**Background**

Plants that handle water, oil or gas in ½ inch lines need to open and shut them from a control room. They ask for a pneumatically actuated quarter-turn shut-off valve, supplied as one unit: an electrical signal in, the line open or shut. We are a valve and actuator maker with our own machining and assembly. We buy in forgings, castings, sheet-metal work, mouldings, extrusions, rubber parts, surface treatment and catalogue parts.

**Goals**

- Turn through 90 degrees, with each end position adjustable on site by at least 4 degrees either way.
- At 6 bar air, give at least 1.5 times the torque that frees the valve after it has stood.
- Shut the line if the electrical signal fails while air is present. If the air fails, the valve may stay where it stands.
- Show the position from above and from the sides, and allow switching by hand without electricity.
- Let the wearing parts of the valve be replaced while the pipe joints stay made.

**Constraints**

- 5,000 units a year.
- Line: G½ female threads at both ends, 63 bar cold, clear passage at least 13 mm, at most 85 mm between the pipe ends.
- Air: 6 bar, at times 7 bar, with frequent cycling; G¼ supply.
- Electricity: 24 V DC, at most 4 W, standard industrial plug.
- Surroundings: indoors, −10 to +60 °C.
- The pipe alone carries the unit: at most 2 kg, within 190 mm along the pipe, 105 mm across it and 170 mm high.
- Valve and actuator must each be exchangeable with stock units: ISO 5211 F03, M5 on a 36 mm circle, 9 mm square drive.
- The air control valve must be exchangeable too: VDI/VDE 3845, M5 on 24 × 32 mm, ports 24 mm apart.

The designer's answer:

**What the line and the air ask for**

A ball gives a straight passage, so I start with a 15 mm bore through a 28 mm ball. When shut, 63 bar acts on the seat's contact circle of about 19 mm: 6.3 × π/4 × 19² ≈ 1.8 kN. With friction of 0.15 at the ball's 14 mm radius that is 3.8 Nm. Seat preload and packing add to it, so I take 4 to 6 Nm as the breakaway torque, still to be tested. The actuator must therefore give 9 Nm at 6 bar.

Cycling is judged at 7 bar. The air side should also hold 10 bar, in case a regulator fails.

**A valve that opens without leaving the pipe**

A one-piece body with a screwed-in seat retainer has fewer joints, but must leave the pipe before its seats can be reached. I choose three pieces: two threaded ends and a centre body, held by four M8 tie bolts. With the upper bolts drawn, the lower ones slack and each end eased back by its 1 mm spigot, the centre lifts out with ball, seats and seals. The whole valve is 75 mm long.

The bolts are tightened to 7 Nm, about 7/(0.2 × 0.008) = 4.4 kN each. Pressure on the 35 mm seal bore pulls with 6.1 kN in all, so the joints stay shut. The shell is thinnest round that bore, 1.75 mm: 6.3 × 17.5/1.75 = 63 MPa, against some 205 MPa yield for 316 stainless.

The seats are glass-filled PTFE with a relieved back, so that each lip springs against the ball. The ball's slot lies along the pipe when shut, which lets line pressure push the ball onto the downstream seat.

**A stem that cannot blow out**

The stem goes in from inside, and its 18 mm collar holds it there. Its length is then limited by the 29 mm cavity: it is 27.7 mm long. One reaching the actuator would be about 40 mm and would not go in. A separate drive adapter carries the 9 mm square up through the pad.

Two disc springs, estimated at 690 N, keep the PTFE packing loaded as it wears: 690 N on 88 mm² is 8 MPa, above line pressure.

**Two pistons, no return springs**

The valve may stay put without air, so springs are not needed. Springs that shut it with 9 Nm would take 600 N of each piston's thrust, and air would need 1,200 N to open with the same torque. That means a 50 mm bore and a longer body. A single piston also needs about 50 mm, and pushes the shaft sideways through the whole stroke.

I use two opposed 40 mm pistons with racks on opposite sides of a pinion of 15 mm pitch diameter. Each gives 0.6 × π/4 × 40² = 754 N, so the torque is 2 × 754 × 7.5 mm = 11.3 Nm before friction. The stop bolt's shank through one piston takes about 0.2 Nm of that. The stroke is 7.5 × π/2 = 11.8 mm.

Both stops are M6 and sit in one cap: a screw for open, and for shut a bolt on which one piston slides. On a stop, the free piston's thrust passes through the pinion to the stopped one. The stop then takes twice the thrust, 1.76 kN at 7 bar, and so do the pinion's bearings. They are phosphor bronze for that reason.

**Switching the air on 4 watts**

A coil acting directly on the main spool would have to pull at least 54 N through 7 mm. I let it lift only a small plunger, by 0.8 mm against 3 N; supply air then moves the spool through a 20 mm pilot piston. Return spring (34 N) and estimated seal friction (20 N) are overcome at 54/25.5 = 2.1 bar, on a net area of 255 mm².

At rest the spool feeds the side that shuts the valve. The spool bore steps from 14 to 11 mm, so supply air adds 5.9 N a bar to the return spring. A red quarter-turn override lifts the plunger by hand.

**Making 5,000 a year**

- Valve body and ends: investment cast 316, with 0.5 mm stock on machined faces. Ball, stem, adapter, gland and packing nut are turned stainless, the stem and adapter from duplex 2205.
- Actuator body: extruded 6063-T6, so bore, air duct and cap-screw holes all run straight through. It is sawn, bored and anodised.
- Caps: die-cast A380, with draft and even walls.
- Pistons: precision forged 7075-T6, both from one die, with an ejector for the rack's slight draft; grooves are turned and rack teeth cut afterwards.
- Pinion: 42CrMo4, hobbed, broached and nickel plated. Waists give the hob its run-out.
- Valve block: milled, bored and anodised 6061-T6. The spool is turned from the same alloy.
- Pilot housing and spring cover: moulded glass-filled nylon. Dome and mask are moulded polycarbonate, the rotor ABS. The rotor's two red fields are PET film, formed to its shape.
- Bought: O-rings, guide bands, fasteners, disc springs, armature, coil, plug and silencers.

**Building it up**

1. Pass the stem out through the body; add packing, gland, disc springs and nut. Slide the ball onto the tang at shut, turn it open, add seats, seals and ends, and tighten the bolts crosswise. Test the valve, then fit the adapter.
2. Press in the upper bush and feed the pinion up from below. Put the stop bolt through its piston, push both pistons in together, then fit caps, stop screw and two mounting studs.
3. Set the actuator on the pad and tighten its nuts from the side. Glue the red fields to the rotor, then add it, mask and dome.
4. Build the solenoid valve and screw it on. Set the stops, cycle and leak-test.

**Check against the brief**

- 90 degrees, 4 degrees adjustment: met at the pinion, with 5 either way. At the furthest open setting 0.15 mm remains between piston rim and cap. With both stops at their extremes the bolt's ring runs right at the end of its full shank. The ball lags the pinion by the play at its tang and the two drive squares. Gaps of 0.05 to 0.1 mm would let it lag 1.5 degrees and leave only 3.5 past each end. They are therefore drawn at 0.03 mm and must be held to 0.05 at most, a limit still to be added to the model's tolerances: 0.05/15 + 2 × 0.05/8 = 0.016 rad, or 0.9 degrees. That leaves 4.1, just above the 4 asked for, to be measured at the ball.
- Torque: to be tested. It is 11.1 Nm before friction, against 9 Nm if breakaway stays within 6 Nm.
- Signal failure: met with air present, as at 6 bar 21 + 6 × 5.9 = 56 N returns the spool against an estimated 20 N of friction. Without air the spring's 21 N barely exceeds seal friction, so the spool may stop short until air returns.
- Position display: met. A rotor yellow all round would look the same behind the mask's windows in both positions, so its two shut quarters carry red fields. Yellow is open and red is shut; the label is drawn blank and must still be printed to say so.
- Hand switching: met, with air.
- Service in the pipe: met only if the piping can give 1 mm at each end, which is still to be asked of the buyer.
- Line: G½ threads, 15 mm passage (at least 13) and 75 mm length (at most 85), met. Shell at 63 bar, met by the working above. Seat tightness is to be tested: 1.8 kN on a 109 mm² band is 16.5 MPa, high for plain PTFE. The seats are therefore of PTFE with 15% glass, which creeps less but may raise the torque.
- Cycling at 7 bar: to be worked out and tested. I estimate 156 MPa at the rack teeth's root notches, close to the 160 MPa yield of die-cast A380. The teeth should not be cycled above 7 bar. With a failed regulator they would see 156 × 10/7 = 223 MPa, so the pistons are forged in 7075-T6, of some 500 MPa yield, at a higher price. Each cycle loads the teeth from both sides, and 7075-T6 bears only some 159 MPa so reversed for 5 × 10⁸ cycles. That is too close for an estimate: the buyer must say how many cycles are meant, and the teeth's fatigue must be worked out, with wider or coarser teeth if it falls short. The die-cast stop cap and the stop bolt, which take 1.76 kN, need the same working.
- G¼ supply, 24 V, 3 W (at most 4) and standard plug: met.
- Temperature: to be tested. Seals are nitrile on the air side and FKM in the line.
- Mass and size: 1.69 kg and 172 × 93 × 150 mm, against 2 kg and 190 × 105 × 170 mm, met.
- ISO 5211 F03: met for the hole pattern and the square's width, with three reservations. Only two of the four holes carry studs, the square belongs to the adapter, and the tallest square the standard allows is still to be looked up. I take it as 10 mm. A socket 8.5 mm deep would take a square standing only 8.7 mm above the pad; the pinion's is 10.3 mm deep and takes 10.5. A taller stock stem would not fit, and a socket for it may make the actuator taller.
- VDI/VDE 3845 control valve face: met, with M5 on 24 × 32 mm and ports 24 mm apart.
- 5,000 a year: the processes suit it; not costed.

Other trade-offs remain. With the ball stuck at 10 bar, the stem's square sees 18,850/(0.208 × 8.97³) = 126 MPa of shear, slightly beyond the 0.577 × 205 = 118 MPa of annealed 316. In that steel it would take a slight set but not twist through, as the whole square yields only at 118 × 8.97³/3 = 28,400 Nmm. To avoid even the set, stem and adapter are of duplex 2205, good for 0.577 × 450 = 260 MPa. That also covers the stem's tang, which sees 18,850/(0.258 × 15 × 5.97²) = 137 MPa. The stops' thread seals overfill their seats on purpose and need new rings whenever a stop is reset. The top holes follow the 50 × 25 mm pattern but are M4, so accessories with M5 screws do not fit.

I can't release the model below until the 0.05 mm limit is in its tolerances, the height of the tallest square is looked up and the fatigue of teeth, stop cap and stop bolt is worked out.

design.py (build123d, millimetres) builds the pieces and their assembly, and ends with product, the parts list, where each made piece names the folder of its shop programs. Its other words: bodies: what moves as one, the first standing still; joins: how the copies of a body hold; joints: a tree, each at 0 in the pose drawn; holds_by: the pair that keeps a setting, or hand, or load; stops: copies that meet at the end of a range; couples: gears, screws, belts and cables; followers: pushed along until they touch; springs: their two ends; order: each copy with the way it comes from, and how far; show: about six seconds of the product at work; stands: false if it is held, hung or bolted down; mounted: what a wall, door or bench holds; yearly: how many are made in a year; spec: the ratings, loads, sizes and flows of such a product; turn: leaves its place by turning; tolerances: datums, sizes and fits that matter, by piece. Part 1 of 2:

FILE: design.py
"""Double-acting rack-and-pinion actuator with a 5/2 solenoid valve on a G1/2 three-piece ball valve, drawn open."""
import math
from functools import cache

from build123d import *


CUT = Mode.SUBTRACT
UP, DOWN = (Align.CENTER, Align.CENTER, Align.MIN), (Align.CENTER, Align.CENTER, Align.MAX)
THREADS = {"M2.5": (2.5, 0.45, 2.05), "M3": (3, 0.5, 2.5), "M4": (4, 0.7, 3.3), "M5": (5, 0.8, 4.2), "M6": (6, 1, 5),  # major, pitch, tap drill
           "M22x1": (22, 1, 21), "G1/8": (9.728, 0.907, 8.8), "G1/4": (13.157, 1.337, 11.8), "G1/2": (20.955, 1.814, 19.15)}
CORD, GROOVE_W, GROOVE_DEEP, FACE_DEEP = 1.5, 2, 1.25, 1.15  # small O-rings, in a shaft and in a face
STOCK = 0.5  # on the machined faces of castings and forgings

# Ball valve
BODY_L, BARREL_D, COLLAR_D, COLLAR_L, NECK_D = 28.8, 36, 38.5, 3.5, 26
BOLT_PITCH, BOLT_HOLE, LUG_R, GUIDE_LUG_T = 35, 8.5, 7, 4.5
BOLT_D, BOLT_AF, BOLT_SHANK, BOLT_L, BOLT_THREAD, BOLT_NUT_H = 8, 12, 7.1, 55, 22, 6.5  # JIS small hexagon M8
PANEL_L, PANEL_H, PANEL_OUT = 16, 14, 19  # the panels are left blank
PAD_W, PAD_T, PAD_TOP, PAD_PCD, M5_HOLE = 42, 5, 41.5, 36, 5.5  # ISO 5211 F03
STUD_IN, STUD_OUT = 6.5, 12  # DIN 939 M5 x 12
FLANGE_D, FLANGE_T, END_L, END_AF, MOUTH_D = 38.5, 7, 23, 26, 22.5
PIPE_TAP = (17.5, 20.5)  # ISO 228 G1/2, tapped and drilled depth: the 14 of full thread of ISO 1179-1, and the tap's lead
BALL_D, BALL_FACE, FLOW_D, CAVITY_D = 28, 11.6, 15, 29
SEAT_D, SEAT_FRONT, SEAL_D, SPIGOT_L = 31, 10.2, 35, 1  # seats and seals stay in the body, which comes out when each end is eased back by its spigot
LIP_D, LIP_RELIEF = 23, 0.3  # the seat's back is relieved, so that its lip springs against the ball
PRELOAD = 0.04  # seats and packing are drawn this far into what squeezes them
JOINT_GAP = 0.1  # drawn with the tie bolts snug; tightened, they shut this gap and bend each seat's lip 0.15 in all
END_AT, SEAL_SINK, SPIGOT_BORE = BODY_L / 2 + JOINT_GAP, SPIGOT_L + FACE_DEEP, SEAT_D + 0.1
DRIVE_GAP = 0.03  # at the tang and both squares; held to 0.05 at most, so that the ball lags the pinion by less than a degree
SLOT_W, TANG_W, TANG_L, SLOT_FLOOR = 6, 6 - DRIVE_GAP, 15, 9.7
STEM_D, STEM_BORE, STEM_COLLAR_D, STEM_FOOT, STEM_TOP = 12, 12.2, 18, 9.8, 37.5  # as long as the cavity lets in from inside
COLLAR_Z, WASHER_Z, LAND_Z, STEM_RING_Z, PACKING_Z, GLAND_Z = 14.2, 16.2, 17.2, 19.6, 21.4, 24.4  # up the stem
RECESS_Z, DISC_Z, FLATS_Z, NECK_THREAD_Z = 25.2, 26.2, 31.7, 34
WASHER_SEAT_D, PACKING_D, RECESS_D, DISC_D, DISC_T, DISC_H = 18.4, 16, 22.5, 20, 0.8, 0.95
NUT_Z, NUT_H, SPANNER_PCD, SPANNER_D = DISC_Z + 2 * DISC_H, 3, 17, 2.5  # packing nut
ADAPTER_D, SQUARE, SQUARE_D, SQUARE_L, CHIP_D, CHIP_ROOM = 18, 9, 12, 8.5, 9.2, 2  # ISO 5211 9 mm square
AXIS_Z = BOLT_PITCH / 2 + LUG_R

# Actuator
LENGTH, SIDE, EDGE_R, BORE, LEAD_IN, CAP_PITCH = 78, 54, 1, 40, 0.9, 42
HALF = SIDE / 2
NAMUR_Y, NAMUR_H, NAMUR_PORTS, NAMUR_SCREWS = 34, 44, 24, 32  # VDI/VDE 3845 (NAMUR) solenoid pad
DUCT_Y, DUCT_D, FEED_D, FEED_Z = 23.5, 3, 2, -3.3  # port B feeds both caps by the duct, port A the middle
TOP_HOLES = (50, 25)
CAP_TAP, MOUNT_TAP, TOP_TAP, NAMUR_TAP, PORT_TAP = 14, (7.2, 8.8), (7, 8.5), (9.2, 10.6), (6.5, 8)  # thread and drilled depths
CAP_W, CAP_T, BOSS_D, BOSS_H = 52, 4.5, 48.5, 8.5
CAP_HOLLOW_D, CAP_WALL = 38, 3.5
CAP_SEAL_R, LOBE_R, CAP_CORD, CAP_GROOVE = 22.2, 3.8, 1.8, (2.5, 1.4)
MODULE, TEETH, SHIFT, BACKLASH, PRESSURE = 1.25, 12, 0.35, 0.06, 20
PITCH_R, PITCH = MODULE * TEETH / 2, math.pi * MODULE
TIP_R, ROOT_R, RACK_LINE = PITCH_R + MODULE * (1 + SHIFT), PITCH_R - MODULE * (1.25 - SHIFT), PITCH_R + MODULE * SHIFT
STROKE = PITCH_R * math.pi / 2
PISTON_D, PISTON_T, PISTON_X, CROWN_T = 39.6, 9, 29.2, 4
RACK_L, RACK_W, RACK_FRONT, RACK_BACK, RACK_DRAFT, RACK_ROOT_R = 33.2, 22, 6.5, 16, 0.9, 0.6  # the rack ends behind a whole tooth
RACK_EDGE_R, BLEND_R = 3, 1.5  # the rack blends into its crown, and the stop boss into its cap
PISTON_GROOVE, BAND_GROOVE = (35.8, 4.8, 8), (37, 0.9, 4)  # root, from, to
SHOE_L, SHOE_W, SHOE_AT, PEG_D, PEG_L = 14, 13, 23.3, 3, 2
FOOT_D, SHAFT_D, PLAY, FOOT_Z, LIP_T, FOOT_LIP_D, SOCKET_DEEP = 20, 10, 0.06, -26.8, 0.8, 22, 10.3
TEETH_FROM, TEETH_TO, WAIST_R, WAIST_Z, FOOT_TOP = -7.8, 8.5, ROOT_R - 0.1, -13.8, -20.2  # waist and cone clear the run-out of a 46 mm hob
FOOT_BORE, SHAFT_BORE = FOOT_D + 0.2, SHAFT_D + 0.2
LOW_BUSH, TOP_BUSH_D, TOP_BUSH_FROM, TOP_BUSH_TO = (25, 3.4), 13, 18, 23  # seats of the bushes
TOP_LEAD, TOP_LEAD_R = 20, 0.5  # angle and blend of the ISO 3601-2 lead-in for the upper pinion ring
LOW_RING_Z, TOP_RING_Z, CLIP_Z, CLIP_D = -21.5, 25, HALF + 3, 9.6  # DIN 471 groove
SHAFT_TOP, SHAFT_SLOT = HALF + 15, 4  # VDI/VDE 3845 shaft end
STOP_Y, STOP_L, STOP_BOSS_D, STOP_BOSS_FROM, STOP_BOSS_TO = 13, 20, 13, 1.5, 11.5  # both stops stand in the far cap
STOP_RING_D, STOP_RING_DEEP = 8.2, 1.3  # each stop's ring overfills its seat, whose lead-in wedges it down to the thread's root
STOP_SHANK, STOP_HEAD_D, STOP_HEAD_H, STOP_KEY, STOP_PAD_D, STOP_SEAL_Z, STOP_ANGLE = 7, 10, 3, 3, 6.5, 6, 5
LABEL_L, LABEL_H, LABEL_R, LABEL_T, LABEL_AT = 60, 20, 1.5, 0.2, (-5, 13.5)

# Indicator
DOME_R, DOME_Z, DOME_WALL, BASE_L, BASE_W, BASE_T = 22, 8.5, 1.8, 63, 36, 4.5
MASK_R, MASK_Z, MASK_WALL, MASK_HUB_D, PEG_KEY = DOME_R - DOME_WALL - 0.05, 7.5, 1.2, 7, (5.5, 2.5)
ROTOR_R, ROTOR_WALL, ROTOR_Z, ROTOR_HUB_D = 18.2, 1.6, 4.8, 13.5
FIELD_R, FIELD_T = ROTOR_R + 0.05, 0.25  # red film on a line of glue

# Solenoid valve; its pieces have z along the spool and y up
BLOCK_L, BLOCK_W, BLOCK_H = 72, 26, 44
# Supply air on the step from TAIL_D to SPOOL_D helps the spring home; the pilot piston shifts the spool from 2 bar
PILOT_BORE, SPOOL_D, TAIL_D, PILOT_FLOOR, STEP_Z, GALLERY_W, GALLERY_DEEP = 20, 14, 11, 18.5, -3.5, 3, 1.5
SPOOL_NECK, SPOOL_NOSE, SPOOL_STROKE, LAND_L, SPOOL_DEEP, HEAD_FROM, HEAD_TO, CUP_GROOVE = 7.2, 5, 7, 5, 1.33, 29, 35, (14, 30.2, 33.2)
EXHAUST_AT, EXHAUST_HOLE_AT, AIR_D, OUTLET_D, PILOT_D, PILOT_FEED, PILOT_RETURN = 23, 20.5, 3, 2.5, 1.5, 16, -3.7
PORT_SEAT, COVER_RING_D, PILOT_RING_D, FEED_RING_D = (20, 1.5), 15, 24, 6  # the port seats take the 16 x 2 rings of VDI/VDE 3845
SUPPLY_TAP, EXHAUST_TAP, BLOCK_TAP = (12, 14.1), (8, 10), (8, 9.5)
PILOT_L, PILOT_END_W, PILOT_END_H, PILOT_SCREWS, M3_HOLE = 16.5, 24.5, 40, (18, 33), 3.4
COIL_W, COIL_H, COIL_L, COIL_SEAT, PLATE_W, PLATE_T, PLATE_HOLE = 22, 28.5, 30.5, 22, 22.5, 2, 9.3
WALL, CHAMBER_D, CHAMBER_FLOOR, NOZZLE_Z, ORIFICE_D, CREST_D, LIFT, PASSAGE_Z = 2.5, 10, 6.5, 10.5, 1.2, 1.6, 0.8, 2.6
TUBE_D, TUBE_FLANGE_D, TUBE_FLANGE_T, TUBE_RING_D, PLUNGER_D = 9, 14, 1.5, 12.5, 7.8
PLATE_SCREWS, PLATE_SINK, INSERT_HOLE, PIN_HOLE, PASSAGE_TAP = 15, (2.9, 5.7), (3.5, 7), 14.5, (5.2, BLOCK_H / 2 + 0.5)
BUTTON_AT, BUTTON_D, BUTTON_TOP, BUTTON_SLOT = 9.5, 8.5, 24.5, (2, 2.5)
BUTTON_SEAT, BUTTON_STEM, BUTTON_STEP, BUTTON_FLAT, BUTTON_TIP, BUTTON_RING, BUTTON_PIN = 14.5, 6, 9, 3, 2.4, 11.5, (3.75, 18, 1.5)
BUTTON_CAM, CAM_BORE, CAM_BLADE, SECTOR_R, SECTOR_W = 3.45, 3.5, 1.2, 2.98, 1.6  # the blade stands 0.4 clear of the seated plunger, and lifts it onto its sprung vent seal, short of the core
COVER_T, SPRING_D, SPRING_WIRE, SPRING_COILS, SPRING_FREE = 4, 9.7, 1.1, 11, 36.5  # 21 to 34 N
PLUG_L, PLUG_H, PLUG_GASKET, GLAND_Y, PG9 = 27.5, 28, 3, 41, (15.2, 1.411)

ALONG_X, FLIP = Plane.YZ.location, Rot(180, 0, 0)
BOLTS = [(y * BOLT_PITCH / 2, z * BOLT_PITCH / 2) for y, z in ((-1, 1), (1, 1), (1, -1), (-1, -1))]
MOUNTS = [p.position for p in PolarLocations(PAD_PCD / 2, 4, 45)]
OUTLETS = [(TAIL_D, -NAMUR_PORTS / 2), (SPOOL_D, NAMUR_PORTS / 2)]  # bore and place of A and B
LANDS = [(d, z + SPOOL_STROKE / 2) for d, z in OUTLETS]
BLOCK_SCREWS = [(-NAMUR_PORTS / 2, NAMUR_SCREWS / 2), (NAMUR_PORTS / 2, -NAMUR_SCREWS / 2)]


def slope(angle):
    return math.tan(math.radians(angle))


def spin(points, mode=Mode.ADD):
    """Revolves a section of (radius, z) points about Z."""
    revolve(Face(Wire.make_polygon([(r, 0, z) for r, z in points])), Axis.Z, mode=mode)


def bore(d, deep):
    Cylinder(d / 2, deep, align=DOWN, mode=CUT)


def lead_in(d):
    """Lets an O-ring into a bore."""
    Cone(d / 2, d / 2 + LEAD_IN * slope(30), LEAD_IN, align=DOWN, mode=CUT)


def tapped(thread, deep, drilled):
    bore(THREADS[thread][0], deep)
    bore(THREADS[thread][2], drilled)


def groove(root, start, end):
    spin([(root / 2, start), (root, start), (root, end), (root / 2, end)], CUT)


def ring(inside, outside, high):
    with BuildPart() as piece:
        Cylinder(outside / 2, high, align=UP)
        Hole(inside / 2)
    return piece.part


# ---------------------------------------------------------------- ball valve

def valve_body_casting():
    with BuildPart() as body:
        with BuildSketch(Plane.YZ):
            Circle(BARREL_D / 2)
        extrude(amount=BODY_L / 2, both=True)
        with Locations(*[Rot(0, side, 0) * Pos(0, 0, BODY_L / 2 - COLLAR_L) for side in (90, -90)]):
            Cylinder(COLLAR_D / 2, COLLAR_L + STOCK, align=UP)
            Cone(BARREL_D / 2 - 0.1, COLLAR_D / 2, 1.5, align=DOWN)
        with BuildSketch(Plane.YZ):  # lugs that guide the upper tie bolts
            with Locations(*BOLTS[:2]):
                Circle(LUG_R)
            Polygon((-BOLT_PITCH / 2 - 4, 13), (-BARREL_D / 2 + 2, 5), (BARREL_D / 2 - 2, 5), (BOLT_PITCH / 2 + 4, 13),
                    (BOLT_PITCH / 2 + 2, BOLT_PITCH / 2 + 6.5), (0, 31), (-BOLT_PITCH / 2 - 2, BOLT_PITCH / 2 + 6.5), align=None)
        extrude(amount=GUIDE_LUG_T / 2, both=True)
        Cylinder(NECK_D / 2, PAD_TOP, align=UP)
        with BuildSketch(Plane.XY.offset(PAD_TOP - PAD_T)):
            RectangleRounded(PAD_W, PAD_W, 4)
        extrude(amount=PAD_T + STOCK)
        with BuildSketch(Plane.XZ):  # framed panels
            RectangleRounded(PANEL_L, PANEL_H, 1)
        extrude(amount=PANEL_OUT, both=True)
        with BuildSketch(Plane.XZ.offset(PANEL_OUT), Plane.XZ.offset(-PANEL_OUT)):
            RectangleRounded(PANEL_L - 2.5, PANEL_H - 2.5, 0.8)
        extrude(amount=0.5, both=True, mode=CUT)
        with Locations(ALONG_X):
            Hole(CAVITY_D / 2 - STOCK)
        with Locations((0, 0, PAD_TOP + STOCK)):
            bore(THREADS["M22x1"][2] - 2 * STOCK, PAD_TOP - RECESS_Z)
            bore(PACKING_D - 2 * STOCK, PAD_TOP - PACKING_Z)
    return body.part


NECK_TAP = (PAD_TOP - RECESS_Z - 1.6, PAD_TOP - RECESS_Z)


def make_valve_body():
    with BuildPart() as body:
        add(valve_body_casting())
        split(bisect_by=Plane.XY.offset(PAD_TOP), keep=Keep.BOTTOM)
        for face in (Plane.YZ.offset(BODY_L / 2), Plane.ZY.offset(BODY_L / 2)):
            with Locations(face.location):
                Cylinder(COLLAR_D / 2 + 1, 2 * STOCK, align=UP, mode=CUT)
                bore(SEAL_D, SEAL_SINK)
                bore(SEAT_D, BODY_L / 2 - SEAT_FRONT)
                bore(CAVITY_D, BODY_L / 2)
        with Locations(*[ALONG_X * Pos(at) for at in BOLTS[:2]]):
            Hole(BOLT_HOLE / 2)
        with Locations((0, 0, PAD_TOP)):
            bore(RECESS_D, PAD_TOP - NECK_THREAD_Z)
            tapped("M22x1", *NECK_TAP)
            bore(PACKING_D, PAD_TOP - PACKING_Z)
            bore(STEM_BORE, PAD_TOP)
            with Locations(*MOUNTS):
                bore(M5_HOLE, PAD_T)
        Cylinder(WASHER_SEAT_D / 2, LAND_Z, align=UP, mode=CUT)  # seat of the stem's thrust washer
        with Locations(Pos(0, 0, LAND_Z) * FLIP):
            lead_in(STEM_BORE)
    return body.part


def valve_end_casting():
    with BuildPart() as end:
        with BuildSketch(Plane.XY.offset(-STOCK)) as flange:
            Circle(FLANGE_D / 2)
            reach = BOLT_PITCH / math.sqrt(2)
            with PolarLocations(0, 4, 45):
                Polygon((0, 13.5), (0, -13.5), (reach + 1.8, -6.75), (reach + 1.8, 6.75), align=None)
            with Locations(*BOLTS):
                Circle(LUG_R)
            fillet([v for v in flange.vertices() if Vector(v).length < FLANGE_D / 2 + 0.1], 3)
            with Locations(*BOLTS):
                Circle(BOLT_HOLE / 2, mode=CUT)
        extrude(amount=FLANGE_T + STOCK)
        fillet(end.faces().sort_by(Axis.Z)[-1].outer_wire().edges(), 0.6)
        with BuildSketch():
            RegularPolygon(END_AF / 2, 8, major_radius=False, rotation=22.5)
        extrude(amount=END_L + STOCK)
        spin([(0, FLANGE_T), (END_AF / 2 + 2.5, FLANGE_T), (END_AF / 2 + 1.3, FLANGE_T + 1.2), (0, FLANGE_T + 1.2)])
        Cylinder(SEAL_D / 2 + STOCK, SPIGOT_L + STOCK, align=DOWN)
        Hole(FLOW_D / 2 - STOCK)
        with Locations((0, 0, END_L + STOCK)):
            bore(THREADS["G1/2"][2] - 2 * STOCK, PIPE_TAP[1])
    return end.part


END_SPIGOT = [(SEAL_D / 2 - 0.35, -SPIGOT_L), (SEAL_D / 2 - 0.05, 0.3 - SPIGOT_L), (SEAL_D / 2 - 0.05, 0), (BOLT_PITCH, 0)]
END_MOUTH = [(MOUTH_D / 2, END_L), (MOUTH_D / 2 - 1.8, END_L - 1.8)]
END_NOSE = [(END_AF / 2 - 0.3, END_L), (END_AF / 2 + 1.7, END_L - 1.2)]


@cache
def make_valve_end():
    with BuildPart() as end:
        add(valve_end_casting())
        spin([(0, -SPIGOT_L), *END_SPIGOT, (BOLT_PITCH, -END_L), (0, -END_L)], CUT)
        spin([(0, END_L), *END_NOSE, (END_AF, END_L + 1), (0, END_L + 1)], CUT)
        Hole(FLOW_D / 2)
        bore(SPIGOT_BORE, SPIGOT_L)
        spin([(0, END_L), *END_MOUTH], CUT)
        with Locations((0, 0, END_L)):
            tapped("G1/2", *PIPE_TAP)
    return end.part


def make_ball():
    with BuildPart() as ball:
        Sphere(BALL_D / 2)
        Hole(FLOW_D / 2)
        Box(BALL_D, BALL_D, 2 * BALL_FACE, mode=Mode.INTERSECT)
        with Locations((0, SLOT_FLOOR + BALL_D / 2, 0)):  # across the bore, so that the shut ball floats onto its seat
            Box(BALL_D, BALL_D, SLOT_W, mode=CUT)
    return ball.part


SEAT = [(SEAT_D / 2 - 0.02, SEAT_FRONT), (SEAT_D / 2 - 0.02, END_AT), (LIP_D / 2, END_AT), (FLOW_D / 2, END_AT - LIP_RELIEF)]


def make_seat():
    with BuildPart() as seat:
        spin([(FLOW_D / 2, SEAT_FRONT), *SEAT])
        Sphere(BALL_D / 2 - PRELOAD, mode=CUT)
    return seat.part


STEM_WASHER = (STEM_D + 0.1, STEM_COLLAR_D, LAND_Z - WASHER_Z)
PACKING = (STEM_D + 0.08, PACKING_D - 0.04, GLAND_Z - PACKING_Z + PRELOAD)  # drawn unspread; the disc springs press it on its floor with 8 MPa
GLAND = (STEM_D + 0.1, PACKING_D - 0.1, DISC_Z - GLAND_Z)


def make_stem_washer():
    return ring(*STEM_WASHER)


def make_packing():
    return ring(*PACKING)


def make_gland():
    return ring(*GLAND)


def make_packing_nut():
    """Screwed into the neck with a pin spanner, it loads the disc springs and stands still."""
    with BuildPart() as nut:
        add(ring(GLAND[0], THREADS["M22x1"][0], NUT_H))
        with GridLocations(SPANNER_PCD, 0, 2, 1):
            Hole(SPANNER_D / 2)
    return nut.part


def square_end(flats):
    with PolarLocations((flats + SQUARE) / 2, 4):
        Box(SQUARE, SQUARE_D, SQUARE, align=UP, mode=CUT)


def square_socket(deep):
    """A broached square on a pilot hole that leaves room for the chips."""
    Box(SQUARE, SQUARE, deep, align=UP, mode=CUT)
    Cylinder(CHIP_D / 2, deep + CHIP_ROOM, align=UP, mode=CUT)


STEM = [(STEM_D / 2 - 0.4, STEM_TOP), (STEM_D / 2, STEM_TOP - 0.4), (STEM_D / 2, WASHER_Z), (STEM_COLLAR_D / 2, WASHER_Z), (STEM_COLLAR_D / 2, STEM_FOOT)]
STEM_GROOVE, STEM_SQUARE = (STEM_BORE - 2 * GROOVE_DEEP, STEM_RING_Z - GROOVE_W / 2, STEM_RING_Z + GROOVE_W / 2), SQUARE - DRIVE_GAP


def make_stem():
    with BuildPart() as stem:
        spin([(0, STEM_TOP), *STEM, (0, STEM_FOOT)])
        groove(*STEM_GROOVE)
        with BuildSketch(Plane.XY.offset(STEM_FOOT)):  # tang
            Circle(STEM_COLLAR_D)
            Rectangle(TANG_W, TANG_L, mode=CUT)
        extrude(amount=COLLAR_Z - STEM_FOOT, mode=CUT)
        with Locations((0, 0, FLATS_Z)):
            square_end(STEM_SQUARE)
    return stem.part


ADAPTER_TOP, ADAPTER_SOCKET, ADAPTER_SQUARE = PAD_TOP - 0.3 + SQUARE_L, STEM_TOP + 0.1 - FLATS_Z, SQUARE - DRIVE_GAP
ADAPTER = [(SQUARE_D / 2 - 0.5, ADAPTER_TOP), (SQUARE_D / 2, ADAPTER_TOP - 0.5), (SQUARE_D / 2, ADAPTER_TOP - SQUARE_L),
           (ADAPTER_D / 2, ADAPTER_TOP - SQUARE_L), (ADAPTER_D / 2, FLATS_Z)]

def make_drive_adapter():
    """Carries the stem's square up through the pad."""
    with BuildPart() as adapter:
        spin([(0, ADAPTER_TOP), *ADAPTER, (0, FLATS_Z)])
        with Locations((0, 0, ADAPTER_TOP - SQUARE_L)):
            square_end(ADAPTER_SQUARE)
        with Locations((0, 0, FLATS_Z)):
            square_socket(ADAPTER_SOCKET)
    return adapter.part


# ---------------------------------------------------------------- actuator

def body_section(bore_d):
    with BuildSketch() as section:
        Rectangle(SIDE, SIDE)
        Rectangle(NAMUR_Y, NAMUR_H, align=(Align.MIN, Align.CENTER))
        fillet(section.vertices(), EDGE_R)
        Circle(bore_d / 2, mode=CUT)
        with GridLocations(CAP_PITCH, CAP_PITCH, 2, 2):
            Circle(THREADS["M5"][2] / 2, mode=CUT)
        with Locations((DUCT_Y, 0)):
            Circle(DUCT_D / 2, mode=CUT)
    return section.sketch

def make_actuator_body():
    with BuildPart() as body:
        extrude(ALONG_X * body_section(BORE), LENGTH / 2, both=True)
        for side in (0, 180):
            with Locations(Rot(0, side, 0) * ALONG_X * Pos(0, 0, LENGTH / 2)):
                lead_in(BORE)
                with GridLocations(CAP_PITCH, CAP_PITCH, 2, 2):
                    bore(5, CAP_TAP)
        with Locations(Pos(0, 0, -HALF) * Rot(180, 0, 0)):
            bore(*LOW_BUSH)
            bore(FOOT_BORE, HALF)
            with Locations((0, 0, -LOW_BUSH[1])):
                lead_in(FOOT_BORE)
            bore(TOP_BUSH_D, HALF + TOP_BUSH_TO)
            with Locations(*MOUNTS):
                tapped("M5", *MOUNT_TAP)
        with BuildSketch(Plane.XZ) as seal_bore:  # the upper pinion ring enters it from the bush
            Polygon((0, TOP_BUSH_TO), (SHAFT_BORE / 2 + LEAD_IN * slope(TOP_LEAD), TOP_BUSH_TO), (SHAFT_BORE / 2, TOP_BUSH_TO + LEAD_IN),
                    (SHAFT_BORE / 2, HALF), (0, HALF), align=None)
            fillet(seal_bore.vertices().group_by(Axis.Y)[1], TOP_LEAD_R)
        revolve(axis=Axis.Z, mode=CUT)
        with Locations((0, 0, HALF)), GridLocations(*TOP_HOLES, 2, 2):
            tapped("M4", *TOP_TAP)
        with Locations(Pos(0, NAMUR_Y, 0) * Rot(-90, 0, 0)):
            with GridLocations(NAMUR_PORTS, NAMUR_SCREWS, 2, 2):
                tapped("M5", *NAMUR_TAP)
            with GridLocations(NAMUR_PORTS, 0, 2, 1):
                tapped("G1/8", *PORT_TAP)
            with Locations((NAMUR_PORTS / 2, 0)):
                bore(FEED_D, NAMUR_Y - DUCT_Y)
            with Locations((-NAMUR_PORTS / 2, -FEED_Z)):
                bore(FEED_D, NAMUR_Y - BORE / 2 + 2)
    return body.part


def cap_seal_line():
    """The middle line of the cap seal: round the bore, with a lobe round the duct."""
    with BuildSketch() as line:
        Circle(CAP_SEAL_R)
        with Locations((DUCT_Y, 0)):
            Circle(LOBE_R)
        fillet([v for v in line.vertices() if 0.1 < abs(v.Y) < LOBE_R + 0.1], 2.5)
    return line.sketch


@cache
def end_cap_casting():
    with BuildPart() as cap:
        with BuildSketch(Plane.XY.offset(-STOCK)) as plate:
            Rectangle(CAP_W + 0.4, CAP_W + 0.4)
            Rectangle(NAMUR_Y - 0.2, NAMUR_H - 0.4, align=(Align.MIN, Align.CENTER))
            fillet(plate.vertices(), 2)
        extrude(amount=CAP_T + STOCK, taper=2.5)
        fillet(cap.edges().group_by(Axis.Z)[-1], 0.8)
        with Locations((0, 0, CAP_T)):
            Cone(BOSS_D / 2, BOSS_D / 2 - 0.3, BOSS_H - CAP_T, align=UP)
        fillet(cap.edges().group_by(Axis.Z)[-1], 2)
        fillet([e for e in cap.edges().filter_by(GeomType.CIRCLE) if abs(e.radius - BOSS_D / 2) < 0.01], 0.6)
        spin([(0, -STOCK), (CAP_HOLLOW_D / 2, -STOCK), (CAP_HOLLOW_D / 2 - 0.45, BOSS_H - CAP_WALL), (0, BOSS_H - CAP_WALL)], CUT)
        fillet(cap.edges().filter_by_position(Axis.Z, BOSS_H - CAP_WALL - 0.01, BOSS_H - CAP_WALL + 0.01).filter_by(GeomType.CIRCLE), 1.5)
        with GridLocations(CAP_PITCH, CAP_PITCH, 2, 2), Locations((0, 0, CAP_T)):
            Cone(M5_HOLE / 2, M5_HOLE / 2 + 0.3, CAP_T + STOCK, align=DOWN, mode=CUT)
        with BuildSketch(Plane.XY.offset(-STOCK)):
            offset(cap_seal_line(), CAP_GROOVE[0] / 2)
            offset(cap_seal_line(), -CAP_GROOVE[0] / 2, mode=CUT)
            SlotCenterPoint((DUCT_Y - 4, 0), (DUCT_Y, 0), 2)  # lets the duct's air behind the piston
        extrude(amount=CAP_GROOVE[1] + STOCK, mode=CUT)
    return cap.part


def make_end_cap():
    with BuildPart() as cap:
        add(end_cap_casting())
        split(bisect_by=Plane.XY)
    return cap.part


STOPS = [(STOP_Y, 0), (0, 0)]  # open and shut


def stop_cap_casting():
    with BuildPart() as cap:
        with BuildSketch(Pos(STOP_Y / 2, 0, BOSS_H)):
            SlotCenterToCenter(STOP_Y, STOP_BOSS_D + 3 * BLEND_R)
        extrude(amount=-CAP_WALL)
        for end, way in ((STOP_BOSS_TO + STOCK, -1), (STOP_BOSS_FROM, 1)):  # the boss stands out on both sides of the wall
            with BuildSketch(Pos(STOP_Y / 2, 0, end)):
                SlotCenterToCenter(STOP_Y, STOP_BOSS_D)
            extrude(amount=way * (CAP_WALL + 1), taper=-2)
            fillet(cap.edges(Select.NEW), BLEND_R)
        add(end_cap_casting())
        with Locations(*[(*at, STOP_BOSS_TO + STOCK) for at in STOPS]):
            Cone(1.8, 2.2, STOP_BOSS_TO - STOP_BOSS_FROM - 1, align=DOWN, mode=CUT)
    return cap.part


def make_stop_cap():
    with BuildPart() as cap:
        add(stop_cap_casting())
        split(bisect_by=Plane.XY)
        split(bisect_by=Plane.XY.offset(STOP_BOSS_TO), keep=Keep.BOTTOM)
        with Locations(*[(*at, STOP_BOSS_TO) for at in STOPS]):
            bore(STOP_RING_D, STOP_RING_DEEP)
            lead_in(STOP_RING_D)
            bore(THREADS["M6"][0], STOP_BOSS_TO)
    return cap.part


@cache
def make_cap_seal():
    with BuildPart() as seal:
        path = cap_seal_line().wire()
        with BuildSketch(Plane(path @ 0, z_dir=path % 0)):
            Circle(CAP_CORD / 2)
        sweep(path=path)
    return seal.part


def piston_forging():
    """The hub stands out to be held in the lathe, and is faced off."""
    with BuildPart() as piston:
        rim, hub = PISTON_T + STOCK, PISTON_T + 5.5
        spin([(0, 0), (PISTON_D / 2 + 0.75, 0), (PISTON_D / 2 + 0.4, rim), (7.1, rim), (6.8, hub), (3, hub), (2.4, CROWN_T), (0, CROWN_T)])
        with BuildSketch(Plane.XY.offset(rim)) as coring:
            Circle(15.3)
            Circle(7.1, mode=CUT)
            with Locations((-STOP_Y, 0)):  # a pad meets the open stop, and a rib ties it and the rack to the hub
                Circle(STOP_PAD_D / 2, mode=CUT)
                Rectangle(2 * STOP_Y, CROWN_T, mode=CUT)
            fillet(coring.vertices().filter_by_position(Axis.X, -BORE, 0), BLEND_R)
        extrude(amount=CROWN_T - rim, taper=4, mode=CUT)
        fillet(piston.edges().group_by(Axis.Z)[1], 1)
        with BuildSketch():
            with Locations((-(RACK_FRONT + RACK_BACK) / 2, 0)):
                RectangleRounded(RACK_BACK - RACK_FRONT, RACK_W, RACK_EDGE_R)
        extrude(amount=-RACK_L, taper=RACK_DRAFT)
        fillet([e for e in piston.edges().filter_by_position(Axis.Z, 0, 0) if e.length < RACK_W], BLEND_R)
    return piston.part


RACK_GAPS = [k * PITCH - PISTON_X for k in range(-1, 5)]  # one faces the pinion when the valve is open
SHOE = Pos(-RACK_BACK, 0, 0) * Rot(0, -RACK_DRAFT, 0) * Pos(0, 0, -SHOE_AT) * Rot(0, -90, 0)


@cache
def make_piston():
    with BuildPart() as piston:
        add(piston_forging())
        spin([(0, PISTON_T), (PISTON_D / 2, PISTON_T), (PISTON_D / 2, 0), (BORE, 0), (BORE, 2 * PISTON_T), (0, 2 * PISTON_T)], CUT)
        groove(*PISTON_GROOVE)
        groove(*BAND_GROOVE)
        with BuildSketch(Plane.XZ) as gaps:
            top, root = (PITCH / 4 + BACKLASH / 2 + h * MODULE * slope(PRESSURE) for h in (1.5, -1.25))
            with Locations(*[(-RACK_LINE, z) for z in RACK_GAPS]):
                Polygon((1.5 * MODULE, top), (-1.25 * MODULE, root), (-1.25 * MODULE, -root), (1.5 * MODULE, -top), align=None)
            fillet(gaps.vertices().group_by(Axis.X)[0], RACK_ROOT_R)
        extrude(amount=RACK_W, both=True, mode=CUT)
        with Locations(SHOE):
            bore(PEG_D, PEG_L + 0.3)
    return piston.part


STOP_BORE = STOP_SHANK + 0.2
STOP_GROOVE = [(STOP_BORE / 2, STOP_SEAL_Z + GROOVE_W / 2), (STOP_SHANK / 2 + GROOVE_DEEP, STOP_SEAL_Z + GROOVE_W / 2),
               (STOP_SHANK / 2 + GROOVE_DEEP, STOP_SEAL_Z - GROOVE_W / 2), (STOP_BORE / 2, STOP_SEAL_Z - GROOVE_W / 2)]


def make_stop_piston():
    """The same forging, bored for the stop bolt and its ring."""
    with BuildPart() as piston:
        add(make_piston())
        Hole(STOP_BORE / 2)
        spin(STOP_GROOVE, CUT)
    return piston.part


SHANK_L = STROKE + PISTON_T
STOP_END = SHANK_L + STOP_L
STOP_BOLT = [(2.4, STOP_END), (3, STOP_END - 0.6), (3, SHANK_L), (STOP_SHANK / 2, SHANK_L - LEAD_IN), (STOP_SHANK / 2, 0), (STOP_HEAD_D / 2, 0), (STOP_HEAD_D / 2, -STOP_HEAD_H)]


def make_stop_bolt():
    """The piston slides on its shank, and meets its head when the valve is shut."""
    with BuildPart() as bolt:
        spin([(0, STOP_END), *STOP_BOLT, (0, -STOP_HEAD_H)])
        with BuildSketch(Plane.XY.offset(STOP_END)):
            RegularPolygon(STOP_KEY / 2, 6, major_radius=False)
        extrude(amount=-STOP_KEY, mode=CUT)
        with Locations((0, 0, STOP_END)):
            bore(STOP_KEY, STOP_KEY + 1)
    return bolt.part


@cache
def make_rack_shoe():
    """Takes the teeth's side force to the bore; z points from the rack to the wall."""
    with BuildPart() as shoe:
        with BuildSketch():
            RectangleRounded(SHOE_L, SHOE_W, 1.5)
        extrude(amount=BORE / 2 - RACK_FRONT, taper=1)
        with Locations(SHOE.inverse()):
            Cylinder(BORE / 2 - 0.08, RACK_L, align=DOWN, mode=Mode.INTERSECT)
        with Locations((0, 0, BORE / 2 - RACK_BACK - 0.9)), GridLocations(0, -2 * FEED_Z, 1, 2):  # grooves keep port A open as the shoe passes it
            Box(SHOE_L, FEED_D + 1, 3, align=UP, mode=CUT)
        Cone(PEG_D / 2 - 0.1, PEG_D / 2 - 0.05, PEG_L, align=DOWN)
    return shoe.part


def tooth_gap():
    """One involute gap of the pinion, about +x."""
    alpha = math.radians(PRESSURE)
    base = PITCH_R * math.cos(alpha)
    half = (PITCH / 4 - SHIFT * MODULE * math.tan(alpha) + BACKLASH / 2) / PITCH_R - (math.tan(alpha) - alpha)
    rolls = [k / 5 * math.sqrt(((TIP_R + 0.3) / base) ** 2 - 1) for k in range(6)]
    flank = [Vector(base * math.hypot(1, t), 0).rotate(Axis.Z, math.degrees(half + t - math.atan(t))) for t in rolls]
    with BuildSketch() as gap:
        with BuildLine():
            Spline(flank)
            Polyline(flank[0], flank[0] * (ROOT_R / base), (ROOT_R, 0))
            Line(flank[-1], (TIP_R + 1, 0))
            mirror(about=Plane.XZ)
        make_face()
    return gap.sketch


SHAFT_R, FOOT_R = (SHAFT_D - PLAY) / 2, (FOOT_D - PLAY) / 2
PINION = [(SHAFT_R - 0.6, SHAFT_TOP), (SHAFT_R, SHAFT_TOP - 1), (SHAFT_R, TOP_BUSH_FROM - 0.5), (WAIST_R, TOP_BUSH_FROM - 0.5), (WAIST_R, TEETH_TO),
          (TIP_R, TEETH_TO), (TIP_R, TEETH_FROM), (WAIST_R, TEETH_FROM), (WAIST_R, WAIST_Z),
          (FOOT_R, FOOT_TOP), (FOOT_R, FOOT_Z + LIP_T), (FOOT_LIP_D / 2, FOOT_Z + LIP_T), (FOOT_LIP_D / 2, FOOT_Z)]
PINION_GROOVES = [(SHAFT_BORE - 2 * GROOVE_DEEP, TOP_RING_Z - GROOVE_W / 2, TOP_RING_Z + GROOVE_W / 2), (CLIP_D, CLIP_Z + 0.05, CLIP_Z + 1.15),
                  (FOOT_BORE - 2 * GROOVE_DEEP, LOW_RING_Z - GROOVE_W / 2, LOW_RING_Z + GROOVE_W / 2)]


def make_pinion():
    with BuildPart() as pinion:
        spin([(0, SHAFT_TOP), *PINION, (0, FOOT_Z)])
        for sizes in PINION_GROOVES:
            groove(*sizes)
        with BuildSketch(Plane.XY.offset(TEETH_FROM)):
            with PolarLocations(0, TEETH, 180 / TEETH):
                add(tooth_gap())
        extrude(amount=TEETH_TO - TEETH_FROM, mode=CUT)
        with Locations((0, 0, FOOT_Z)):
            square_socket(SOCKET_DEEP)
        with Locations((0, 0, SHAFT_TOP)):
            Box(SHAFT_D, SHAFT_SLOT, SHAFT_SLOT, align=DOWN, mode=CUT)
    return pinion.part


LOWER_BUSH, UPPER_BORE = (FOOT_D, LOW_BUSH[0] - 0.04, LOW_BUSH[1] - 1.3), SHAFT_D + 0.04
UPPER_BUSH = [(TOP_BUSH_D / 2 - 0.15, TOP_BUSH_TO), (TOP_BUSH_D / 2 + 0.02, TOP_BUSH_TO - 0.5), (TOP_BUSH_D / 2 + 0.02, TOP_BUSH_FROM)]


def make_lower_bush():
    """Shut in by the lip on the pinion's foot."""
    return ring(*LOWER_BUSH)


def make_upper_bush():
    """Pressed in. Both bushes are of bronze: on a stop, one piston's force passes through the pinion to the other."""
    with BuildPart() as bush:
        spin([(UPPER_BORE / 2, TOP_BUSH_TO), *UPPER_BUSH, (UPPER_BORE / 2, TOP_BUSH_FROM)])
        with Locations(Pos(0, 0, TOP_BUSH_FROM) * FLIP):
            lead_in(UPPER_BORE)
    return bush.part


def make_label():
    with BuildPart() as label:
        with BuildSketch():
            RectangleRounded(LABEL_L, LABEL_H, LABEL_R)
        extrude(amount=LABEL_T)
    return label.part


# ---------------------------------------------------------------- indicator

def dome_shape(r, foot):
    """A hemisphere about the dome's centre on a drafted skirt."""
    with BuildPart() as shape:
        with BuildSketch(Plane.XZ):
            with BuildLine():
                arc = CenterArc((0, DOME_Z), r, 1.5, 88.5)
                Polyline(arc @ 1, (0, foot), ((arc @ 0).X + ((arc @ 0).Y - foot) * slope(1.5), foot), arc @ 0)
            make_face()
        revolve(axis=Axis.Z)
    return shape.part


def make_dome():
    with BuildPart() as dome:
        with BuildSketch():
            RectangleRounded(BASE_L, BASE_W, 3)
        extrude(amount=BASE_T, taper=1)
        with BuildSketch():
            RectangleRounded(BASE_L - 2 * DOME_WALL, BASE_W - 2 * DOME_WALL, 1.2)
            Circle(DOME_R, mode=CUT)
            with GridLocations(TOP_HOLES[0] + 6, TOP_HOLES[1] + 6, 2, 2):
                RectangleRounded(14, 14, 4, mode=CUT)
        extrude(amount=BASE_T - 2, mode=CUT)
        add(dome_shape(DOME_R, 0))
        add(dome_shape(DOME_R - DOME_WALL, 0), mode=CUT)
        with GridLocations(*TOP_HOLES, 2, 2):
            Cone(2.25, 2.35, BASE_T, align=UP, mode=CUT)
        with BuildSketch(Plane.XY.offset(DOME_Z + ROTOR_R + 0.6)):  # keys the mask and keeps the rotor on its shaft
            SlotOverall(*PEG_KEY)
        extrude(amount=DOME_R - ROTOR_R - 1.3)
    return dome.part


def mask_windows():
    """Two opposite quarters, outside a hub."""
    with BuildPart() as quarters:
        for side in (45, 225):
            with BuildSketch(Pos(0, 0, MASK_Z) * Rot(0, 0, side) * Pos(0.1, 0.1)):
                Rectangle(MASK_R + 1, MASK_R + 1, align=Align.MIN)
            extrude(amount=MASK_R + 5, taper=-0.7)
        Cone(MASK_HUB_D / 2 + 1, MASK_HUB_D / 2, 30, align=UP, mode=CUT)
    return quarters.part


def make_mask():
    with BuildPart() as mask:
        add(dome_shape(MASK_R, MASK_Z))
        add(dome_shape(MASK_R - MASK_WALL, MASK_Z), mode=CUT)
        add(mask_windows(), mode=CUT)
        with BuildSketch():
            SlotOverall(PEG_KEY[0] + 0.2, PEG_KEY[1] + 0.2)
        extrude(amount=DOME_Z + DOME_R, mode=CUT)
    return mask.part


def make_rotor():
    """A whole dome, whose open and shut quarters come behind the windows in turn."""
    with BuildPart() as rotor:
        add(dome_shape(ROTOR_R, ROTOR_Z))
        add(dome_shape(ROTOR_R - ROTOR_WALL, ROTOR_Z), mode=CUT)
        top = DOME_Z + ROTOR_R
        with BuildPart() as hub:
            with Locations((0, 0, ROTOR_Z)):
                Cone(ROTOR_HUB_D / 2 - 0.3, ROTOR_HUB_D / 2, top - ROTOR_Z, align=UP)
                Cone(SHAFT_D / 2 + 0.2, SHAFT_D / 2 - 0.05, top - ROTOR_Z, align=UP, mode=CUT)
            with BuildSketch(Plane.XY.offset(SHAFT_TOP - HALF - SHAFT_SLOT)):  # blade in the shaft's slot
                Rectangle(SHAFT_D + 1.5, SHAFT_SLOT - 0.2)
            extrude(amount=ROTOR_R, taper=-0.5)
            add(dome_shape(ROTOR_R - 0.5, 0), mode=Mode.INTERSECT)
    return rotor.part


def make_shut_field():
    """Covers one of the rotor's two shut quarters, and comes behind a window when the valve is shut."""
    with BuildPart() as field:
        add(dome_shape(FIELD_R + FIELD_T, ROTOR_Z))
        Cylinder(MASK_HUB_D / 2 - 0.5, 2 * DOME_R, align=UP, mode=CUT)
        with Locations(Rot(0, 0, -45)):
            Box(DOME_R, DOME_R, 2 * DOME_R, align=(Align.MIN, Align.MIN, Align.MIN), mode=Mode.INTERSECT)
        add(dome_shape(FIELD_R, 0), mode=CUT)
    return field.part


# ---------------------------------------------------------------- solenoid valve

def mouth(d, z):
    return [(d / 2 + LEAD_IN * slope(30), z), (d / 2, z - LEAD_IN)]


def gallery(d, z):
    """The section of a ring port; the spool's ring leaves and enters the bore on its ramps."""
    half, ramp = GALLERY_W / 2, d / 2 + LEAD_IN * slope(30)
    return [(d / 2, z + half + LEAD_IN), (ramp, z + half), (d / 2 + GALLERY_DEEP, z + half), (d / 2 + GALLERY_DEEP, z - half), (ramp, z - half), (d / 2, z - half - LEAD_IN)]


BLOCK_BORE = [(PILOT_RING_D / 2, BLOCK_L / 2), (PILOT_RING_D / 2, BLOCK_L / 2 - FACE_DEEP), *mouth(PILOT_BORE, BLOCK_L / 2 - FACE_DEEP), (PILOT_BORE / 2, PILOT_FLOOR),
              *mouth(SPOOL_D, PILOT_FLOOR), (SPOOL_D / 2, STEP_Z), (TAIL_D / 2, STEP_Z - (SPOOL_D - TAIL_D) / 2 / slope(30))]

def make_valve_block():
    with BuildPart() as block:
        with BuildSketch():
            RectangleRounded(BLOCK_W, BLOCK_H, EDGE_R)
        extrude(amount=BLOCK_L / 2, both=True)
        spin([(0, BLOCK_L / 2), *BLOCK_BORE, (TAIL_D / 2, -BLOCK_L / 2), (0, -BLOCK_L / 2)], CUT)
        for d, z in OUTLETS:
            spin(gallery(d, z), CUT)
            with Locations(Pos(-BLOCK_W / 2, 0, z) * Rot(0, -90, 0)):
                bore(*PORT_SEAT)
                bore(OUTLET_D, BLOCK_W / 2)
        with Locations(FLIP * Pos(0, 0, BLOCK_L / 2)):
            bore(COVER_RING_D, FACE_DEEP)
        with Locations((0, PILOT_FEED, BLOCK_L / 2)):
            bore(FEED_RING_D, FACE_DEEP)
            bore(AIR_D, BLOCK_L / 2)
        with Locations(*[Rot(0, side, 0) * Pos(0, 0, BLOCK_L / 2) for side in (0, 180)]), GridLocations(*PILOT_SCREWS, 2, 2):
            tapped("M3", *BLOCK_TAP)
        with Locations(*[Pos(BLOCK_W / 2, y, z) * Rot(0, 90, 0) for z, y in BLOCK_SCREWS]):
            bore(M5_HOLE, BLOCK_W)
        with Locations(Pos(0, -BLOCK_H / 2, 0) * Rot(90, 0, 0)):  # supply and exhausts, ISO 228
            tapped("G1/4", *SUPPLY_TAP)
            bore(AIR_D + 1, BLOCK_H / 2 + PILOT_FEED + 2)
            with GridLocations(0, 2 * EXHAUST_AT, 1, 2):
                tapped("G1/8", *EXHAUST_TAP)
            with GridLocations(0, 2 * EXHAUST_HOLE_AT, 1, 2):
                bore(AIR_D, BLOCK_H / 2)
    return block.part


SPOOL_FOOT, SPRING_SEAT = SPOOL_STROKE - BLOCK_L / 2, LANDS[0][1] - LAND_L / 2
SPRING_FITTED = BLOCK_L / 2 + SPRING_SEAT
SPOOL = [(SPOOL_NECK / 2, SPOOL_FOOT), (SPOOL_NECK / 2, SPRING_SEAT), (TAIL_D / 2 - 0.05, SPRING_SEAT), (TAIL_D / 2 - 0.05, LANDS[1][1] - LAND_L / 2),
         (SPOOL_D / 2 - 0.05, LANDS[1][1] - LAND_L / 2), (SPOOL_D / 2 - 0.05, HEAD_FROM), (PILOT_BORE / 2 - 0.15, HEAD_FROM), (PILOT_BORE / 2 - 0.15, BLOCK_L / 2)]
SPOOL_GROOVES = [(d - 2 * SPOOL_DEEP, z - GROOVE_W / 2, z + GROOVE_W / 2) for d, z in LANDS] + [CUP_GROOVE]
SPOOL_NECKS = [(SPOOL_NECK, SPRING_SEAT + LAND_L, LANDS[1][1] - LAND_L / 2), (SPOOL_NECK + 2, LANDS[1][1] + LAND_L / 2, HEAD_FROM)]

def make_spool():
    """Its head is the pilot piston; its tail guides the spring and stops on the cover."""
    with BuildPart() as spool:
        spin([(0, SPOOL_FOOT), *SPOOL, (0, BLOCK_L / 2)])
        for sizes in SPOOL_NECKS + SPOOL_GROOVES:
            groove(*sizes)
        with Locations((0, 0, HEAD_TO)):
            add(ring(SPOOL_NOSE, PILOT_BORE, BLOCK_L / 2 - HEAD_TO), mode=CUT)
    return spool.part


def make_spring_cover():
    with BuildPart() as cover:
        with BuildSketch():
            RectangleRounded(BLOCK_W, BLOCK_H, 2)
        extrude(amount=COVER_T, taper=1)
        with GridLocations(*PILOT_SCREWS, 2, 2):
            Cone(M3_HOLE / 2, M3_HOLE / 2 + 0.05, COVER_T, align=UP, mode=CUT)
    return cover.part


def make_spool_spring():
    return ring(SPRING_D - 2 * SPRING_WIRE, SPRING_D, SPRING_FITTED)


TUBE_SEAT = COIL_SEAT - TUBE_FLANGE_T
BUTTON, PASSAGE = Pos(0, 0, BUTTON_AT) * Rot(-90, 0, 0), Pos(0, BLOCK_H / 2, PASSAGE_Z) * Rot(-90, 0, 0)
CHAMBER = [(TUBE_FLANGE_D / 2 + 0.15, COIL_SEAT), (TUBE_FLANGE_D / 2 + 0.1, TUBE_SEAT), (TUBE_RING_D / 2, TUBE_SEAT), (TUBE_RING_D / 2, TUBE_SEAT - FACE_DEEP),
           (CHAMBER_D / 2 + 0.15, TUBE_SEAT - FACE_DEEP), (CHAMBER_D / 2, CHAMBER_FLOOR)]
NOZZLE = [(2.1, CHAMBER_FLOOR), (1.6, NOZZLE_Z - 0.8), (CREST_D / 2, NOZZLE_Z), (ORIFICE_D / 2, NOZZLE_Z), (ORIFICE_D / 2 - 0.08, PASSAGE_Z)]


def pilot_coring():
    """Keeps the walls even; the round part lies within the pilot ring and leads the air to the piston."""
    with BuildPart() as coring:
        with BuildSketch():
            Circle(PILOT_BORE / 2)
            SlotCenterPoint((0, PILOT_BORE / 2), (0, 0), 2 * WALL + 0.4, mode=CUT)
            with Locations((0, PILOT_RING_D / 2 + 1.8)), GridLocations(2 * WALL + 3.6, 0, 2, 1):
                Circle(1.5)
        extrude(amount=CHAMBER_FLOOR - WALL, taper=1)
        with BuildSketch():
            Circle(PILOT_BORE / 2 - 0.1)
            Circle(CHAMBER_D / 2 + WALL - 0.3, mode=CUT)
            Rectangle(CHAMBER_D, PILOT_BORE, align=(Align.CENTER, Align.MIN), mode=CUT)
            with Locations((0, -PILOT_SCREWS[1] / 2 + 1)):
                RectangleRounded(PILOT_SCREWS[0] - 7.5, 4.5, 1)
            with GridLocations(PILOT_SCREWS[0] - 0.6, PILOT_BORE + 2.6, 2, 2):
                Circle(1.6)
        extrude(amount=PILOT_L - WALL - 0.5, taper=0.6)
    return coring.part


def make_pilot_housing(drilled=True):
    with BuildPart() as housing:
        for z, w, h in ((0, BLOCK_W, BLOCK_H), (PILOT_L, PILOT_END_W, PILOT_END_H)):
            with BuildSketch(Plane.XY.offset(z)):
                RectangleRounded(w, h, 1.5)
        loft()
        with BuildSketch(Plane.XY.offset(PILOT_L)):
            RectangleRounded(COIL_W + 0.2, COIL_W + 0.2, 2)
        extrude(amount=COIL_SEAT - PILOT_L, taper=1)
        add(pilot_coring(), mode=CUT)
        with BuildSketch(Pos(0, (TUBE_FLANGE_D + COIL_W) / 4, COIL_SEAT)):  # cored under the plate
            SlotOverall(PLATE_SCREWS / 2, 1.6)
        extrude(amount=-INSERT_HOLE[1], taper=0.6, mode=CUT)
        spin([(0, COIL_SEAT), *CHAMBER, *NOZZLE, (0, PASSAGE_Z)], CUT)
        with Locations((0, PILOT_RETURN, CHAMBER_FLOOR)):
            bore(PILOT_D, WALL)
        with Locations((0, PILOT_FEED, PASSAGE_Z)):
            bore(PILOT_D, PASSAGE_Z)
        with Locations((0, 0, COIL_SEAT)), GridLocations(PLATE_SCREWS, PLATE_SCREWS, 2, 2):
            bore(*INSERT_HOLE)
        with GridLocations(*PILOT_SCREWS, 2, 2):
            Cone(M3_HOLE / 2 + 0.15, M3_HOLE / 2, PILOT_L, align=UP, mode=CUT)
        with Locations(BUTTON * Pos(0, 0, BLOCK_H / 2)):
            bore(BUTTON_D + 0.2, BLOCK_H / 2 - BUTTON_SEAT + 0.3)
            bore(BUTTON_STEM, BLOCK_H / 2 - BUTTON_STEP + 0.3)
            bore(CAM_BORE if drilled else CAM_BORE - 0.5, BLOCK_H / 2 - 4)
            with Locations((0, 0, BUTTON_SEAT - 0.3 - BLOCK_H / 2)):
                lead_in(BUTTON_STEM)
        with Locations(PASSAGE):  # supply air to the nozzle: cored, drilled out and shut by a bonded grub screw
            if drilled:
                tapped("M2.5", *PASSAGE_TAP)
            else:
                Cone(0.75, 0.9, PILOT_FEED, align=DOWN, mode=CUT)
        if drilled:
            with Locations((*BUTTON_PIN[:2], 0)):
                Cylinder(BUTTON_PIN[2] / 2, PIN_HOLE, align=UP, mode=CUT)
    return housing.part


OVERRIDE = [(BUTTON_D / 2, BUTTON_TOP), (BUTTON_D / 2, BUTTON_SEAT), (BUTTON_STEM / 2 - 0.1, BUTTON_SEAT),
            (BUTTON_STEM / 2 - 0.1, BUTTON_STEP), (BUTTON_CAM / 2, BUTTON_STEP), (BUTTON_CAM / 2, BUTTON_TIP)]
OVERRIDE_GROOVE = (BUTTON_STEM - 1.6, BUTTON_RING - 0.7, BUTTON_RING + 0.7)


def make_override():
    """A quarter turn stands its blade on edge, which lifts the plunger off the orifice."""
    with BuildPart() as button:
        spin([(0, BUTTON_TOP), *OVERRIDE, (0, BUTTON_TIP)])
        groove(*OVERRIDE_GROOVE)
        with BuildSketch(Plane.XY.offset(BUTTON_PIN[1])):  # the pin lies along one flank when off, and the other when on
            Circle(BUTTON_D)
            with Locations((-BUTTON_D, BUTTON_D)):
                RectangleRounded(2 * (BUTTON_D + SECTOR_R), 2 * (BUTTON_D + SECTOR_R), SECTOR_R, mode=CUT)
        extrude(amount=SECTOR_W / 2, both=True, mode=CUT)
        with Locations((0, 0, BUTTON_TOP)):
            Box(BUTTON_SLOT[0], BUTTON_D, BUTTON_SLOT[1], align=DOWN, mode=CUT)
        with Locations((0, 0, BUTTON_TIP)), GridLocations(0, CAM_BLADE + 4, 1, 2):
            Box(BUTTON_CAM, 4, BUTTON_FLAT, align=UP, mode=CUT)
    return button.part


def make_clamp_plate():
    with BuildPart() as plate:
        with BuildSketch():
            RectangleRounded(PLATE_W, PLATE_W, 2)
            Circle(PLATE_HOLE / 2, mode=CUT)
        extrude(amount=PLATE_T)
        with Locations((0, 0, PLATE_T)), GridLocations(PLATE_SCREWS, PLATE_SCREWS, 2, 2):
            CounterSinkHole(PLATE_SINK[0] / 2, PLATE_SINK[1] / 2, counter_sink_angle=90)
    return plate.part


# ---------------------------------------------------------------- bought parts

COIL_AT = COIL_SEAT + PLATE_T
COIL_END, COIL_TOP = COIL_AT + COIL_L, COIL_H - COIL_W / 2
PLUG_AT = COIL_END - PLUG_L / 2
PLUG_FOOT = Plane((0, COIL_TOP, PLUG_AT), x_dir=(1, 0, 0), z_dir=(0, 1, 0))


def make_core_tube():
    with BuildPart() as tube:
        spin([(0, COIL_END + 8), (4, COIL_END + 8), (4, COIL_END - 1), (TUBE_D / 2, COIL_END - 1), (TUBE_D / 2, COIL_SEAT), (TUBE_FLANGE_D / 2, COIL_SEAT),
              (TUBE_FLANGE_D / 2, TUBE_SEAT), (4, TUBE_SEAT), (4, NOZZLE_Z + 28 + LIFT), (0, NOZZLE_Z + 28 + LIFT)])
        Cylinder(0.75, COIL_END + 8, align=UP, mode=CUT)  # vents the pilot
    return tube.part


def make_plunger():
    with BuildPart() as plunger:
        with Locations((0, 0, NOZZLE_Z)):
            Cylinder(PLUNGER_D / 2, 28, align=UP)
    return plunger.part


def blades():
    """Industrial form B: two blades 11 apart and the earth."""
    with BuildPart() as pins:
        with Locations((0, COIL_TOP + 4, PLUG_AT)):
            with Locations((-5.5, 0, -4), (5.5, 0, -4)):
                Box(0.8, 8, 6)
            with Locations((0, 0, 7)):
                Box(6, 8, 0.8)
    return pins.part
